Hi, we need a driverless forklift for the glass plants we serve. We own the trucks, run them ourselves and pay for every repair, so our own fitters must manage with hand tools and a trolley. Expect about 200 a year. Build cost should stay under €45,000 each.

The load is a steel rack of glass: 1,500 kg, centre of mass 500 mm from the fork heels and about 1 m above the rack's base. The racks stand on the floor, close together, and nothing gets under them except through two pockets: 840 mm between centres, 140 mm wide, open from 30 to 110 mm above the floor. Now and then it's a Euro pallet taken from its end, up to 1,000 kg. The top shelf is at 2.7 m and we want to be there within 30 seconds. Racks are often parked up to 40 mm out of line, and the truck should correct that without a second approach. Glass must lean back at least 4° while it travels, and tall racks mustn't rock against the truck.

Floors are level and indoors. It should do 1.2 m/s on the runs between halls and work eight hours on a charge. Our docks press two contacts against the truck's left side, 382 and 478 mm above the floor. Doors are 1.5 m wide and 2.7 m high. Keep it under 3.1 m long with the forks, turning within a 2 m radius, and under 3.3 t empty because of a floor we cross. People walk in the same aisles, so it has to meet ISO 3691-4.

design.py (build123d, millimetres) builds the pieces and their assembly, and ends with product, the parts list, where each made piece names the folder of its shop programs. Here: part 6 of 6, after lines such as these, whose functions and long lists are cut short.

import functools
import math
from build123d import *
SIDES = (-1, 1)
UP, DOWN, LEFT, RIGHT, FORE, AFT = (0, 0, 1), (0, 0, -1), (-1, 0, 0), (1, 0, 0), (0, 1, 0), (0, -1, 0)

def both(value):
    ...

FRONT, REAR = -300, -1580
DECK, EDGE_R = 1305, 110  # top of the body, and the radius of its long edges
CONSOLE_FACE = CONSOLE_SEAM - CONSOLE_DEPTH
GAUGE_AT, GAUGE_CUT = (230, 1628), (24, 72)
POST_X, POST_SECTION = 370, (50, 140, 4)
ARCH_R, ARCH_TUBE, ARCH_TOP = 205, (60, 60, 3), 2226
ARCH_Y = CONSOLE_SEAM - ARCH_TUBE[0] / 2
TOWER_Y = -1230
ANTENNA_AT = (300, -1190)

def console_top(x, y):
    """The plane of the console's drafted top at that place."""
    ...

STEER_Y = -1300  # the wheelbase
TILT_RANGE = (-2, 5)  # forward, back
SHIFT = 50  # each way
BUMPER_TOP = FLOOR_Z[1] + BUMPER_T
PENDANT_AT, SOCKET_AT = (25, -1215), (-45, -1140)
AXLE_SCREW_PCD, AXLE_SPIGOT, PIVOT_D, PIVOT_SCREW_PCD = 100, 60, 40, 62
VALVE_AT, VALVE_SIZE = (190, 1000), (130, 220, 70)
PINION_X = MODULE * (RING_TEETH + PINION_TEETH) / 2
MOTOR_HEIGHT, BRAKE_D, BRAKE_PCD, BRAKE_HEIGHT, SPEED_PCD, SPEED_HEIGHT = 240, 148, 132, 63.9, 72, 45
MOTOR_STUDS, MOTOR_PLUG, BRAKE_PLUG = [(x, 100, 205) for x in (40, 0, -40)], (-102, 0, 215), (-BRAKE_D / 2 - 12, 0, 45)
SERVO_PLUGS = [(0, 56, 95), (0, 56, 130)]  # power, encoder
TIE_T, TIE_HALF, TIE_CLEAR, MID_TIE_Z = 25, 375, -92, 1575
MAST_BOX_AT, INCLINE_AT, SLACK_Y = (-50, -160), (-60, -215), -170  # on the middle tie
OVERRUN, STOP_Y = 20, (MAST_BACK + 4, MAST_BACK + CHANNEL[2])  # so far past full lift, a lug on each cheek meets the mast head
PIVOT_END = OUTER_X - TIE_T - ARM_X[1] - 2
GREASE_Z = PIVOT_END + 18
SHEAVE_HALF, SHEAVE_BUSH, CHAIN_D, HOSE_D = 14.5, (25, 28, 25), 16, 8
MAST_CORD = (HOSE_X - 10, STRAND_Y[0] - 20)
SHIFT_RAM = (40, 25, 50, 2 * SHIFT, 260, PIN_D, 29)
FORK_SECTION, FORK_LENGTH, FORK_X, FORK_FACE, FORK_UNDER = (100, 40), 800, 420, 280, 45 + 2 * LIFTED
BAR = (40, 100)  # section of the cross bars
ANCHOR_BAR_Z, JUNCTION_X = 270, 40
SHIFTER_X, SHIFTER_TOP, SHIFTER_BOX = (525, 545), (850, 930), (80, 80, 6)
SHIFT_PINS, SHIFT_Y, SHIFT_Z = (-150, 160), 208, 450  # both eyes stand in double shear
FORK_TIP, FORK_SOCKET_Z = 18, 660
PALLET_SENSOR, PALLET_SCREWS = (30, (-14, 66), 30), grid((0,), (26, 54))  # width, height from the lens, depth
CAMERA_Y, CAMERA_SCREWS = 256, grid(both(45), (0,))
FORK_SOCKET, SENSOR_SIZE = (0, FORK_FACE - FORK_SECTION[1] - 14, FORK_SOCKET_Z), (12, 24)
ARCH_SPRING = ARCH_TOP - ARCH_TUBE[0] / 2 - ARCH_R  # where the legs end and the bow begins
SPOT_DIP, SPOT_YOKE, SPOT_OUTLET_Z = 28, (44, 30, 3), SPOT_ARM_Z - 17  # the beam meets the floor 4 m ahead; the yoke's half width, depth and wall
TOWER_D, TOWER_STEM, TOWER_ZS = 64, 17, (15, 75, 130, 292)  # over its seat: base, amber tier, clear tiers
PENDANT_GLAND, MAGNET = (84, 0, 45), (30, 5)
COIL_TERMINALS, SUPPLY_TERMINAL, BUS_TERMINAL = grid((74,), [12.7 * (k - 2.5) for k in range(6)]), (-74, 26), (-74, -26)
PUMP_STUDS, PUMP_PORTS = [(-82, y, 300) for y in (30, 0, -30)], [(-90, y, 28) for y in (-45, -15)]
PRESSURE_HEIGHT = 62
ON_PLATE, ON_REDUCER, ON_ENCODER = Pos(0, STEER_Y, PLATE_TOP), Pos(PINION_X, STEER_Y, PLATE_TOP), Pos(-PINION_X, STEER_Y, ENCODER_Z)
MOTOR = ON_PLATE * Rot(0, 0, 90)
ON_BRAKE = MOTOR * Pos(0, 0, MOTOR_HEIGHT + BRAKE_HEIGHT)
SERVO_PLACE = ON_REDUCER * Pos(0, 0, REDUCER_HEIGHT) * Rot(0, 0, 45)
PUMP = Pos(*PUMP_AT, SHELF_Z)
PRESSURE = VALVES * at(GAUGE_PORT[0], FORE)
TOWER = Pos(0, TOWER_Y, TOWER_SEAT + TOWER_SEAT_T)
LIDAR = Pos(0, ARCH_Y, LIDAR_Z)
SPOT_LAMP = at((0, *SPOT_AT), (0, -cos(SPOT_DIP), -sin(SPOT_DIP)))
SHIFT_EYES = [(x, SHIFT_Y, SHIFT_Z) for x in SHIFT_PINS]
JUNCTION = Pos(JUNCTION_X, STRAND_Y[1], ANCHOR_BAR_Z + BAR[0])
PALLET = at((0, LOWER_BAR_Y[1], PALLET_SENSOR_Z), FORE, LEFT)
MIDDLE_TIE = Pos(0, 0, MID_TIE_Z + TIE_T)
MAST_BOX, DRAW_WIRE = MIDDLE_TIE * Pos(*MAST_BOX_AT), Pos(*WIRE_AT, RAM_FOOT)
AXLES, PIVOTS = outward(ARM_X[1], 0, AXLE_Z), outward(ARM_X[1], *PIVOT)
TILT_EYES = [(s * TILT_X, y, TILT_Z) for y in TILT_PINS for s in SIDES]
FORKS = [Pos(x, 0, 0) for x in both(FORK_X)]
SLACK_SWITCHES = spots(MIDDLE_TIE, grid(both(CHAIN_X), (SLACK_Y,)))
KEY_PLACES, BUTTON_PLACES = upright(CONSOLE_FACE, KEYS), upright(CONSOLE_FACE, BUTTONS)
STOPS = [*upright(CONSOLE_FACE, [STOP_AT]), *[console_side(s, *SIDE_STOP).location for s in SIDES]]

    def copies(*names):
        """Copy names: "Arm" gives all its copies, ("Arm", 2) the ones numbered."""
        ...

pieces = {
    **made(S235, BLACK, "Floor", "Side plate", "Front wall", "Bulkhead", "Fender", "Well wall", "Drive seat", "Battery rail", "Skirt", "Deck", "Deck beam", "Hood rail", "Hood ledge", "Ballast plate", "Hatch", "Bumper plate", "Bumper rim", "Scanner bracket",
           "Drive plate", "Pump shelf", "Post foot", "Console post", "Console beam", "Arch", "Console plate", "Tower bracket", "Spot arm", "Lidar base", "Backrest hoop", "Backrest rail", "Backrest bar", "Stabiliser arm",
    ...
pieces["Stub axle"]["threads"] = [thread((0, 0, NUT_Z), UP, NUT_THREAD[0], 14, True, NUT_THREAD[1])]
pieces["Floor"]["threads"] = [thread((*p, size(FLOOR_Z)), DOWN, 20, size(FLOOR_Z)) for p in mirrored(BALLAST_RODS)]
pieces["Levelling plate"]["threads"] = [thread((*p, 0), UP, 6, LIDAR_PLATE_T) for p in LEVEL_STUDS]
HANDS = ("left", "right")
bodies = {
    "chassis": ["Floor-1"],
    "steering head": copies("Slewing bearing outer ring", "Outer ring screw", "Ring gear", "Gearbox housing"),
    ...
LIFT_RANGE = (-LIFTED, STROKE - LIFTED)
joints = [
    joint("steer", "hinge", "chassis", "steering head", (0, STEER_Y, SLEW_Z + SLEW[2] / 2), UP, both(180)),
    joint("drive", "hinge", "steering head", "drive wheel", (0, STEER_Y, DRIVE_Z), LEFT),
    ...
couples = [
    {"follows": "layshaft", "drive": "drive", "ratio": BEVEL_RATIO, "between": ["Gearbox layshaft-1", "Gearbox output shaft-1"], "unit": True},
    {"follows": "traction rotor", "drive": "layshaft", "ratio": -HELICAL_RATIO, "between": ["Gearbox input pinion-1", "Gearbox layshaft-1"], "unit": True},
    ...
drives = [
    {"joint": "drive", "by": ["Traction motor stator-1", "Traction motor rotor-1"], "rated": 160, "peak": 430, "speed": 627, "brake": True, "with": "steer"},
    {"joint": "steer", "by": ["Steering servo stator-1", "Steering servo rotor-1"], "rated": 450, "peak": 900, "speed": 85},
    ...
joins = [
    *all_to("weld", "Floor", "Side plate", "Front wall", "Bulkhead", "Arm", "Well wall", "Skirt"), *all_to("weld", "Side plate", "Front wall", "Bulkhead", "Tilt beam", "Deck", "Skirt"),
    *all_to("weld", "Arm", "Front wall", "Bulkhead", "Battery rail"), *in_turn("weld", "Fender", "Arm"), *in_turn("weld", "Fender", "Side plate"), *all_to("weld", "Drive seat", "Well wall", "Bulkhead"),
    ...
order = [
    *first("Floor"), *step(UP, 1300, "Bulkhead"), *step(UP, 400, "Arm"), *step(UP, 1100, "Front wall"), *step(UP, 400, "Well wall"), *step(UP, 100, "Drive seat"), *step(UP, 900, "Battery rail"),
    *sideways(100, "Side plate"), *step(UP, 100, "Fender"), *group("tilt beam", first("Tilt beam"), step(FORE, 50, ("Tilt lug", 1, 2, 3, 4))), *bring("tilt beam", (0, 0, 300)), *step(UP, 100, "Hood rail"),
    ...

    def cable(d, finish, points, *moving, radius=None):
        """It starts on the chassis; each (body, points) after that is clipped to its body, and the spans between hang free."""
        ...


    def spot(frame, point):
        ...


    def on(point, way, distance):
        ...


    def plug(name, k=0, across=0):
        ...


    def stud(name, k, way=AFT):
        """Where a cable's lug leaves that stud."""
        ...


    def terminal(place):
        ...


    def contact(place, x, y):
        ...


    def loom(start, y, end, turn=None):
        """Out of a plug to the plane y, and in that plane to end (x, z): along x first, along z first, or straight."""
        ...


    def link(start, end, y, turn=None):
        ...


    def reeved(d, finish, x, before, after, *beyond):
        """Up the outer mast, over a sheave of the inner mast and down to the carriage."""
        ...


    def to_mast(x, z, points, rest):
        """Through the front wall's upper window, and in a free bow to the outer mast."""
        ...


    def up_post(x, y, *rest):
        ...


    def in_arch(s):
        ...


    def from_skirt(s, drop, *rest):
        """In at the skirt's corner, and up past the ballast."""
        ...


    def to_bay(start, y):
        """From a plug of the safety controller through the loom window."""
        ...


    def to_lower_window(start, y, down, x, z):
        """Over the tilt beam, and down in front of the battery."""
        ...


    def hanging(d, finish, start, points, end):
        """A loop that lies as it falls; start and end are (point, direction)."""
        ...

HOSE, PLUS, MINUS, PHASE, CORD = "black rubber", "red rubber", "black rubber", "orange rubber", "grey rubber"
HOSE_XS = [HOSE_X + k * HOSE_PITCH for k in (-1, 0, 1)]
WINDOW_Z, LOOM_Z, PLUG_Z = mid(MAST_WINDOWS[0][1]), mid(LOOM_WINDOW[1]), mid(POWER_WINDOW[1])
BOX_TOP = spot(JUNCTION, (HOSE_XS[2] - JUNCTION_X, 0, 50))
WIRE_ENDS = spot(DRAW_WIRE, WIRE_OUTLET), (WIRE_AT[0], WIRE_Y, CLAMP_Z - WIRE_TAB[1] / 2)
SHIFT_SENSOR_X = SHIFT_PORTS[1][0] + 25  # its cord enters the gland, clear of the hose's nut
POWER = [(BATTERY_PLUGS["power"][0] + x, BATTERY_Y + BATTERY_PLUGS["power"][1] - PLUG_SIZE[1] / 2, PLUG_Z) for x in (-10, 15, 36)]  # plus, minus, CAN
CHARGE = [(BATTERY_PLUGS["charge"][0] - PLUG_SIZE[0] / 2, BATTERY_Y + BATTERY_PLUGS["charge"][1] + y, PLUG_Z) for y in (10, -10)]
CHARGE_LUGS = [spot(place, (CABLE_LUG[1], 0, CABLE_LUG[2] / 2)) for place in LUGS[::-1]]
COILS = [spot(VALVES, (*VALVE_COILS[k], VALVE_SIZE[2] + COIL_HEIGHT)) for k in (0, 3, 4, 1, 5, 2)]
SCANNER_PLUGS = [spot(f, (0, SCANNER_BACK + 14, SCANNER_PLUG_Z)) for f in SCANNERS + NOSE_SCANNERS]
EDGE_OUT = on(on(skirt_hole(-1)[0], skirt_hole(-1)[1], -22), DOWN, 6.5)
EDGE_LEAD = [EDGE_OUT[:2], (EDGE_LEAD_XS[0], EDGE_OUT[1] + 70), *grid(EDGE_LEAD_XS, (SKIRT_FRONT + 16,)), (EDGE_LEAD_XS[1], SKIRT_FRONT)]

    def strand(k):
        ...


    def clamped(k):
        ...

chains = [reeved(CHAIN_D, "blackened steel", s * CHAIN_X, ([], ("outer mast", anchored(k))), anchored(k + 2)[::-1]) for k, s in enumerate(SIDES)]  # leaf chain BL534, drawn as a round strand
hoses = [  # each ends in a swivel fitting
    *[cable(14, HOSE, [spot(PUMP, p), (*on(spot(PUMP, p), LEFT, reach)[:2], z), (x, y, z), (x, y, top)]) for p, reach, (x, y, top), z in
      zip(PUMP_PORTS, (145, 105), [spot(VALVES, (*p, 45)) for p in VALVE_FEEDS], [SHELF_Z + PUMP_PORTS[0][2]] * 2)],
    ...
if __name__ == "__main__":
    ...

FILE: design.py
    # Rails
    #   48 V, 250 A: battery plug, 250 A main fuse, 400 A main contactor, pump controller, traction controller (35 mm2); through a 40 A fuse, the steering drive (6 mm2).
    #     The motors' peaks below are phase currents; the controllers keep their sum from the battery to 245 A, and traction gives way to the pump.
    #   48 V, 2.2 A: from the 15 A fuse through the precharge unit to the drives; the contactor closes when their capacitors are full.
    #   24 V, 15 A: converter, fed ahead of the contactor through a 15 A fuse (2.5 mm2); it supplies the computer and the safety controller, and they their sensors and lamps.
    #   24 V, 5 A for the valves: a safety output to the valve board.  5 V, 0.1 A: that board's regulator.
    #   48 V, 150 A for charging: the two contacts on the left door, by brass posts and lugs, to the battery's charge plug; they are dead until the battery closes its charge contactor.
    #   The main key wakes the battery through two cores of the console loom and of the battery's cord, which are not drawn apart
    # Drives
    #   Traction motor (170 A peak): traction controller, three phases of 16 mm2; its encoder and its 24 V brake each have a cord to that controller's plug.  Speed encoder: safety controller.
    #   Pump motor (235 A peak): pump controller, three phases of 16 mm2 and a sensor cord.  Lift, tilt and side shift coils: valve board, a pair each.
    #   Steering servo (60 A peak): steering drive, a motor cable and an encoder cord.  Steering encoder: safety controller.
    # Sensors and stops
    #   Inclinometer and two slack-chain switches: junction box on the mast, mast cord.  Fork tip sensors, pallet sensor, depth camera and side shift sensor: junction box on the carriage, carriage cord.
    #   Both cords end at the safety controller; their bus and Ethernet pairs run on in its cord to the computer.
    #   Lidar, screen, antenna, spot, tower, horn, battery and valve board: a cord each to the computer.
    #   Three stop buttons, keys, push buttons and gauge: two console looms to the safety controller.  Four scanners, switch edge, pendant, draw-wire encoder, pressure sensor and precharge unit: a cord each to it.
    #   The gauge takes 24 V and a bus pair from the right console loom, and shows the charge that the battery reports.
    #   A stop opens safe torque off along the drive bus, drops the contactor, the precharge relay and the valves' supply, and so the brake closes.
    #   The safety controller ends a lift at 118 bar (1,650 kg), ends lowering when a chain goes slack, and allows 0.3 m/s forks first or with the forks raised.
    power = [
        cable(11, PLUS, [POWER[0], (POWER[0][0], stud("fuse", 1, RIGHT)[1], PLUG_Z), (POWER[0][0], *stud("fuse", 1, RIGHT)[1:]), stud("fuse", 1, RIGHT)]),
        cable(11, PLUS, [stud("fuse", 0, LEFT), on(stud("fuse", 0, LEFT), LEFT, 50), on(stud("contactor", 0, LEFT), LEFT, 70), stud("contactor", 0, LEFT)]),
        cable(11, PLUS, [stud("contactor", 1, RIGHT), on(stud("pump", 0, UP), UP, 48), stud("pump", 0, UP)]),
        cable(11, MINUS, link(POWER[1], stud("pump", 1), -1172)),
        *[cable(11, finish, [stud("pump", k, DOWN), stud("traction", k, UP)]) for k, finish in enumerate((PLUS, MINUS))],
        *[cable(9, PHASE, [*loom(stud("traction", 2 + k), -1195 + 13 * k, (end[0], 660 + 15 * k)), (*end[:2], 660 + 15 * k), end]) for k, end in enumerate(spot(MOTOR, p) for p in MOTOR_STUDS)],
        *[cable(9, PHASE, [*loom(stud("pump", 2 + k), -1195, (200, 1165 - 15 * k), "z"), (*end[:2], 1165 - 15 * k), end]) for k, end in enumerate(spot(PUMP, p) for p in PUMP_STUDS)],
        *[cable(11, finish, [start, on(start, FORE, reach), on(end, LEFT, 80), end]) for finish, start, reach, end in zip((PLUS, MINUS), CHARGE_LUGS, (85, 50), CHARGE)],
        cable(4, PLUS, link(stud("converter fuse", 0), stud("precharge", 0), -1105)),
        cable(4, PLUS, link(stud("precharge", 1), stud("contactor", 1), -1175)),
        cable(5, PLUS, link(stud("contactor", 1), stud("steering fuse", 1), -1168)),
        cable(5, PLUS, link(stud("steering fuse", 0), plug("steering", 0, 8), -1133)),
        cable(5, MINUS, [stud("traction", 1, DOWN), on(stud("traction", 1, DOWN), DOWN, 50), *loom(plug("steering", 0, -8), -1126, (-200, 466), "z")[::-1]]),
        cable(4, PLUS, link(stud("fuse", 0), stud("converter fuse", 1), -1126)),
        cable(4, PLUS, link(stud("converter fuse", 0), plug("converter", 0, -7), -1126)),
        cable(4, MINUS, link(stud("traction", 1), plug("converter", 0, 7), -1161, "z")),
        cable(8, PHASE, [*loom(plug("steering", 1), -1140, (88, 450), "z"), spot(SERVO_PLACE, on(SERVO_PLUGS[0], FORE, 45)), spot(SERVO_PLACE, SERVO_PLUGS[0])]),
    ]
    cords = [  # they are tied into looms and to the chassis; ties and plugs are left out
        *[cable(4, CORD, link(terminal(place), coil, -1170 - 7 * (coil[0] > VALVE_AT[0]))) for place, coil in zip(COIL_TERMINALS, COILS)],
        cable(6, CORD, [*loom(plug("computer", 0), -1140, (2 - POST_X, 1235), "z"), *up_post(2 - POST_X, ARCH_Y - 3, *in_arch(-1), (0, ARCH_Y, ARCH_SPRING + ARCH_R), spot(LIDAR, (0, 0, -12)))]),
        cable(6, CORD, [*loom(plug("computer", 3, -12), -1147, (2 - POST_X, 1235), "z"), *up_post(2 - POST_X, -1157, (2 - POST_X, -1157, 1610), (-280, -1192, 1610), (-60, -1192, 1610), (-60, CONSOLE_FACE + 38, 1610))]),
        cable(5, HOSE, [*loom(plug("computer", 3), -1133, (POST_X - 2, 1235), "z"), *up_post(POST_X - 2, ARCH_Y - 3, *in_arch(1), (45, ARCH_Y - 8, SPOT_OUTLET_Z), (0, ARCH_Y - 8, SPOT_OUTLET_Z),
                        (0, -1200, SPOT_OUTLET_Z), *[spot(SPOT_LAMP, (34, 0, z)) for z in (-75, -30)])]),
        cable(6, CORD, [*loom(plug("computer", 3, 12), -1140, (POST_X - 2, 1222), "z"), *up_post(POST_X - 2, -1157, (POST_X - 2, -1157, 1660), (280, -1195, 1730), (0, TOWER_Y, 1730), spot(TOWER, (0, 0, -TOWER_STEM)))]),
        cable(4, HOSE, [*loom(plug("computer", 2, 12), -1154, (POST_X - 2, 1245), "z"), *up_post(POST_X - 2, -1203, (POST_X - 2, -1203, 1760), *[spot(console_top(*ANTENNA_AT).location, (0, 0, z)) for z in (-64, -14)])]),
        *[cable(6, CORD, [*loom(plug("safety", 0, s * 42), -1161, (s * (POST_X - 2), 1210), "z"), *up_post(s * (POST_X - 2), -1215, (s * (POST_X - 2), -1215, 1580), (end[0], -1190, 1630), on(end, FORE, 43), end)])
          for s, end in ((-1, contact(KEY_PLACES[0], -1, -1)), (1, contact(BUTTON_PLACES[2], 1, -1)))],
        *[cable(3, CORD, link(a, b, CONSOLE_FACE + 60)) for a, b in (
            (contact(KEY_PLACES[0], 1, 1), contact(BUTTON_PLACES[0], -1, 1)), (contact(KEY_PLACES[0], 1, -1), contact(KEY_PLACES[1], 1, 1)), (contact(KEY_PLACES[1], 1, -1), contact(BUTTON_PLACES[1], -1, 1)),
            (contact(BUTTON_PLACES[2], -1, -1), contact(BUTTON_PLACES[3], -1, 1)), (contact(BUTTON_PLACES[3], 1, -1), contact(STOPS[0], 1, 1)),
            *[(contact(BUTTON_PLACES[k], -1, y), (GAUGE_AT[0], CONSOLE_FACE + 30, GAUGE_AT[1] + 15 * y)) for k, y in ((3, -1), (2, 1))])],
        *[cable(3, CORD, [a, (a[0], b[1], b[2]), b]) for a, b in ((contact(KEY_PLACES[1], -1, -1), contact(STOPS[1], 1, -1)), (contact(STOPS[0], -1, 1), contact(STOPS[2], 1, 1)))],
        reeved(HOSE_D, HOSE, HOSE_XS[2], to_mast(HOSE_XS[2], WINDOW_Z, [*to_bay(plug("safety", 0, 32), -1175), (60, -830, 1150), (60, -760, WINDOW_Z), (HOSE_XS[2], -600, WINDOW_Z)], strand(2)),
               [clamped(2), BOX_TOP]),
        cable(6, CORD, [], ("carriage", [spot(JUNCTION, (25, 30, 35)), spot(JUNCTION, (25, 70, 35)), (JUNCTION_X + 25, 75, 620)]), ("shifter", [(0, CAMERA_Y - 50, SHIFTER_TOP[0] - 19), (0, CAMERA_Y - 20, SHIFTER_TOP[0] - 19)])),
        cable(4, CORD, [], ("carriage", [spot(JUNCTION, (5, 30, 35)), spot(JUNCTION, (5, 70, 35)), (JUNCTION_X + 5, 75, SHIFT_EYES[0][2]), (SHIFT_SENSOR_X, 135, SHIFT_EYES[0][2])]),
              ("shift barrel", [(SHIFT_SENSOR_X, SHIFT_Y - 35, SHIFT_EYES[0][2]), (SHIFT_SENSOR_X, SHIFT_Y - SHIFT_RAM[2] / 2, SHIFT_EYES[0][2])])),
        *[cable(4, CORD, [], ("carriage", [spot(JUNCTION, (s * 38, 15, 35)), (x, 20, ANCHOR_BAR_Z + BAR[0] + 35), (s * 40, 45, 620)]),
                ("shifter", [*[(s * u, y, SHIFTER_TOP[0] - 8) for u, y in ((25, 180), (25, 205), (FORK_X, 205), (FORK_X, 174))], (s * FORK_X, 174, FORK_SOCKET_Z), spot(fork, FORK_SOCKET)]))
          for s, x, fork in zip(SIDES, (-60, 100), FORKS)],
        cable(4, CORD, [], ("carriage", [spot(JUNCTION, p) for p in ((-30, 30, 35), (-30, 80, 35), (-30, 80, 65))]), ("shifter", [spot(PALLET, p) for p in ((0, 128, -10), (0, 128, 15), (0, PALLET_SENSOR[1][1], 15))])),
        cable(6, HOSE, *to_mast(0, WINDOW_Z, [*to_bay(plug("safety", 0, 10), -1168), (0, -800, 1150), (0, -760, WINDOW_Z)], [(*MAST_CORD, 1300), (*MAST_CORD, MID_TIE_Z + 60), spot(MAST_BOX, (38, 15, 35))])),
        cable(4, HOSE, [], ("outer mast", [*[spot(MAST_BOX, (-10, -15, z)) for z in (50, 80)], *[spot(MIDDLE_TIE, (*INCLINE_AT, z)) for z in (80, 26)]])),
        *[cable(4, HOSE, [], ("outer mast", [*[spot(MAST_BOX, (s * 28, -10, z)) for z in (50, 75)], spot(switch, (-s * 21, 0, 75))])) for s, switch in zip(SIDES, SLACK_SWITCHES)],
        cable(5, HOSE, to_lower_window(plug("safety", 0, -10), -1168, -400, -22, 432), ("outer mast", [spot(DRAW_WIRE, p) for p in ((0, -65, 160), (0, -65, 70), (0, -16, 70))])),
        cable(1.5, "stainless steel", [], ("outer mast", [WIRE_ENDS[0], on(WIRE_ENDS[0], UP, 5)]), ("carriage", [on(WIRE_ENDS[1], DOWN, 5), WIRE_ENDS[1]])),  # the encoder pays it out
        *[cable(6, HOSE, [*to_lower_window(start, y, -410, s * 22, 400), (s * 361, FRONT + 25, 300), (s * 361, end[1], 300), (s * 398, end[1], 240), (s * 398, *end[1:]), end])
          for s, start, y, end in zip(SIDES, (plug("safety", 2, -32), plug("safety", 0)), (-1182, -1168), SCANNER_PLUGS[2:])],
        cable(5, CORD, [*loom(plug("safety", 2, 30), -1189, (0, 850), "z"), (0, STEER_Y, 850), spot(ON_BRAKE, (0, 0, SPEED_HEIGHT + 14))]),
        cable(5, CORD, [*loom(plug("safety", 2, 42), -1182, (VALVE_AT[0], 1200)), *[spot(PRESSURE, (0, 0, z)) for z in (PRESSURE_HEIGHT + 28, PRESSURE_HEIGHT)]]),
        cable(4, CORD, link(plug("safety", 2, -42), plug("precharge"), -1182)),
        cable(6, CORD, link(plug("converter", 1, -8), plug("computer", 0, -12), -1140)),
        cable(6, CORD, link(plug("converter", 1, 8), plug("safety", 1, -42), -1161, "z")),
        cable(5, CORD, link(plug("computer", 1, 12), plug("safety", 0, -21), -1168)),
        cable(4, CORD, link(plug("computer", 0, 12), plug("horn"), -1133)),
        cable(5, CORD, link(plug("computer", 1, -12), POWER[2], -1168, "z")),
        cable(5, CORD, link(plug("computer", 1), terminal(BUS_TERMINAL), -1133, "z")),
        cable(6, CORD, link(plug("safety", 1, 18), terminal(SUPPLY_TERMINAL), -1161)),
        cable(4, CORD, link(plug("safety", 1, -30), plug("contactor"), -1154, "z")),
        cable(6, CORD, link(plug("safety", 1, 42), plug("pump", 0, 8), -1161, "z")),
        cable(6, CORD, link(plug("pump", 0, -9), plug("traction", 0, -9), -1147)),
        cable(6, CORD, link(plug("traction", 0, -27), plug("steering", 2, 20), -1147)),
        cable(5, CORD, [*loom(plug("pump", 0, 28), -1147, (270, 880), "z"), spot(PUMP, (-135, 0, 270)), spot(PUMP, (-95, 0, 270))]),
        cable(5, CORD, [*loom(plug("traction", 0, 28), -1147, (75, 750), "z"), (75, -1440, 750), spot(MOTOR, on(MOTOR_PLUG, LEFT, 38)), spot(MOTOR, MOTOR_PLUG)]),
        cable(5, CORD, [*loom(plug("traction", 0, 18), -1147, (50, 765), "z"), (50, -1420, 765), *[spot(MOTOR * Pos(0, 0, MOTOR_HEIGHT), on(BRAKE_PLUG, LEFT, k)) for k in (34, 0)]]),
        cable(5, CORD, [*loom(plug("steering", 2, -20), -1147, (70, 436), "z"), spot(SERVO_PLACE, on(SERVO_PLUGS[1], FORE, 60)), spot(SERVO_PLACE, SERVO_PLUGS[1])]),
        cable(5, CORD, [*loom(plug("safety", 1, -6), -1161, (-PINION_X, 700)), (-PINION_X, STEER_Y, 700), spot(ON_ENCODER, (0, 0, 74))]),
        cable(6, HOSE, [*loom(plug("safety", 1, -18), -1161, (-330, 900)), *from_skirt(-1, 0, (-330, -1380, 900), (-330, -1380, 470)), SCANNER_PLUGS[0]]),
        cable(6, HOSE, [*loom(plug("safety", 1, 30), -1175, (270, 790), "z"), *from_skirt(1, 0, (270, -1450, 790), (270, -1450, 470)), SCANNER_PLUGS[1]]),
        cable(4, HOSE, [*loom(plug("safety", 1, 6), -1168, (-315, 885)), *from_skirt(-1, 6.5, (-315, -1400, 885), (-315, -1400, 455)), EDGE_OUT, *[(*p, BUMPER_TOP + 3) for p in EDGE_LEAD]]),
        cable(6, CORD, [*loom(plug("safety", 0, 21), -1161, (SOCKET_AT[0], 1225), "z"), (*SOCKET_AT, 1255), (*SOCKET_AT, DECK - 16)]),
        hanging(10, "#2a1c1a rubber", ((*SOCKET_AT, DECK + 46), UP), [(-20, -1170, 1408), (55, -1240, 1405), (130, -1325, 1362), (186, -1420, 1318), (222, -1480, 1262), (220, -1494, 1205), (178, -1500, 1178), (128, -1494, 1205), (106, -1482, 1262),
                (122, -1425, 1312), (172, -1345, 1322), (200, -1275, 1336), (168, -1222, 1349)], (spot(Pos(*PENDANT_AT, DECK), PENDANT_GLAND), LEFT)),
    ]
    cables = chains + hoses + power + cords

    product = {
        "name": "Driverless counterbalanced forklift AGV, 1,500 kg",
        "yearly": 200,
        "pieces": pieces,
        "bodies": bodies,
        "joins": joins,
        "joints": joints,
        "loops": [{"between": [f"{hand} tilt rod", "outer mast"], "at": list(p), "axis": list(RIGHT)} for p, hand in zip(TILT_EYES[2:], HANDS)] + [{"between": ["shift rod", "shifter"], "at": list(SHIFT_EYES[1]), "axis": list(UP)}],
        "stops": [*[{"joint": "side shift", "at": end, "between": ["Shift cylinder rod-1", "Shift cylinder-1"]} for end in both(SHIFT)], *[{"joint": "lift", "at": end, "between": ["Lift cylinder rod-1", "Lift cylinder-1"]} for end in LIFT_RANGE],
                  {"joint": "carriage", "at": LIFT_RANGE[1] + OVERRUN, "between": ["Carriage cheek-1", "Mast head-1"]}],
        "couples": couples,
        "drives": drives,
        "rolls": {"along": list(FORE), "wheels": [["drive", "Drive tyre-1"], ["left wheel", "Load tyre-1"], ["right wheel", "Load tyre-2"]], "driven_by": "drive"},
        "tools": [{"on": "Fork-2", "at": [FORK_X, FORK_FACE + 500, FORK_UNDER + FORK_SECTION[1]], "payload_kg": 750}, {"on": "Fork-1", "at": [-FORK_X, FORK_FACE + 500, FORK_UNDER + FORK_SECTION[1]], "payload_kg": 750}],
        "carries": [{"on": copies("Fork"), "newtons": 14715}],
        "cables": cables,
        "order": order,
        "show": [
            {"move": {"lift": LIFT_RANGE[0], "side shift": SHIFT, "steer": 35}, "seconds": 0.8},
            {"move": {"steer": 0, "side shift": 0}, "seconds": 0.5},
            {"move": {"drive": 360}, "seconds": 1.2},
            {"move": {"lift": 0, "tilt": TILT_RANGE[1]}, "seconds": 0.7},
            {"move": {"lift": 1200, "tilt": 0}, "seconds": 1.6},
            {"move": {"side shift": -SHIFT}, "seconds": 0.5},
            {"move": {"lift": 0, "side shift": 0, "drive": 0}, "seconds": 1.5},
            {"move": {"steer": -80}, "seconds": 0.7},
        ],
        "spec": {
            "grams": 2600000,
            "volts": 48, "watts": 1400, "run_hours": 8, "use": "vehicle, indoor",  # the watts are the mean of a shift
            "flows": [{"of": "grease", "in": list(spot(PIVOTS[1], (0, 0, PIVOT_END + 2))), "out": list(spot(PIVOTS[1], (PIVOT_D / 2 - 2, 0, GREASE_Z))), "bore": 2.5}],
        },
    }
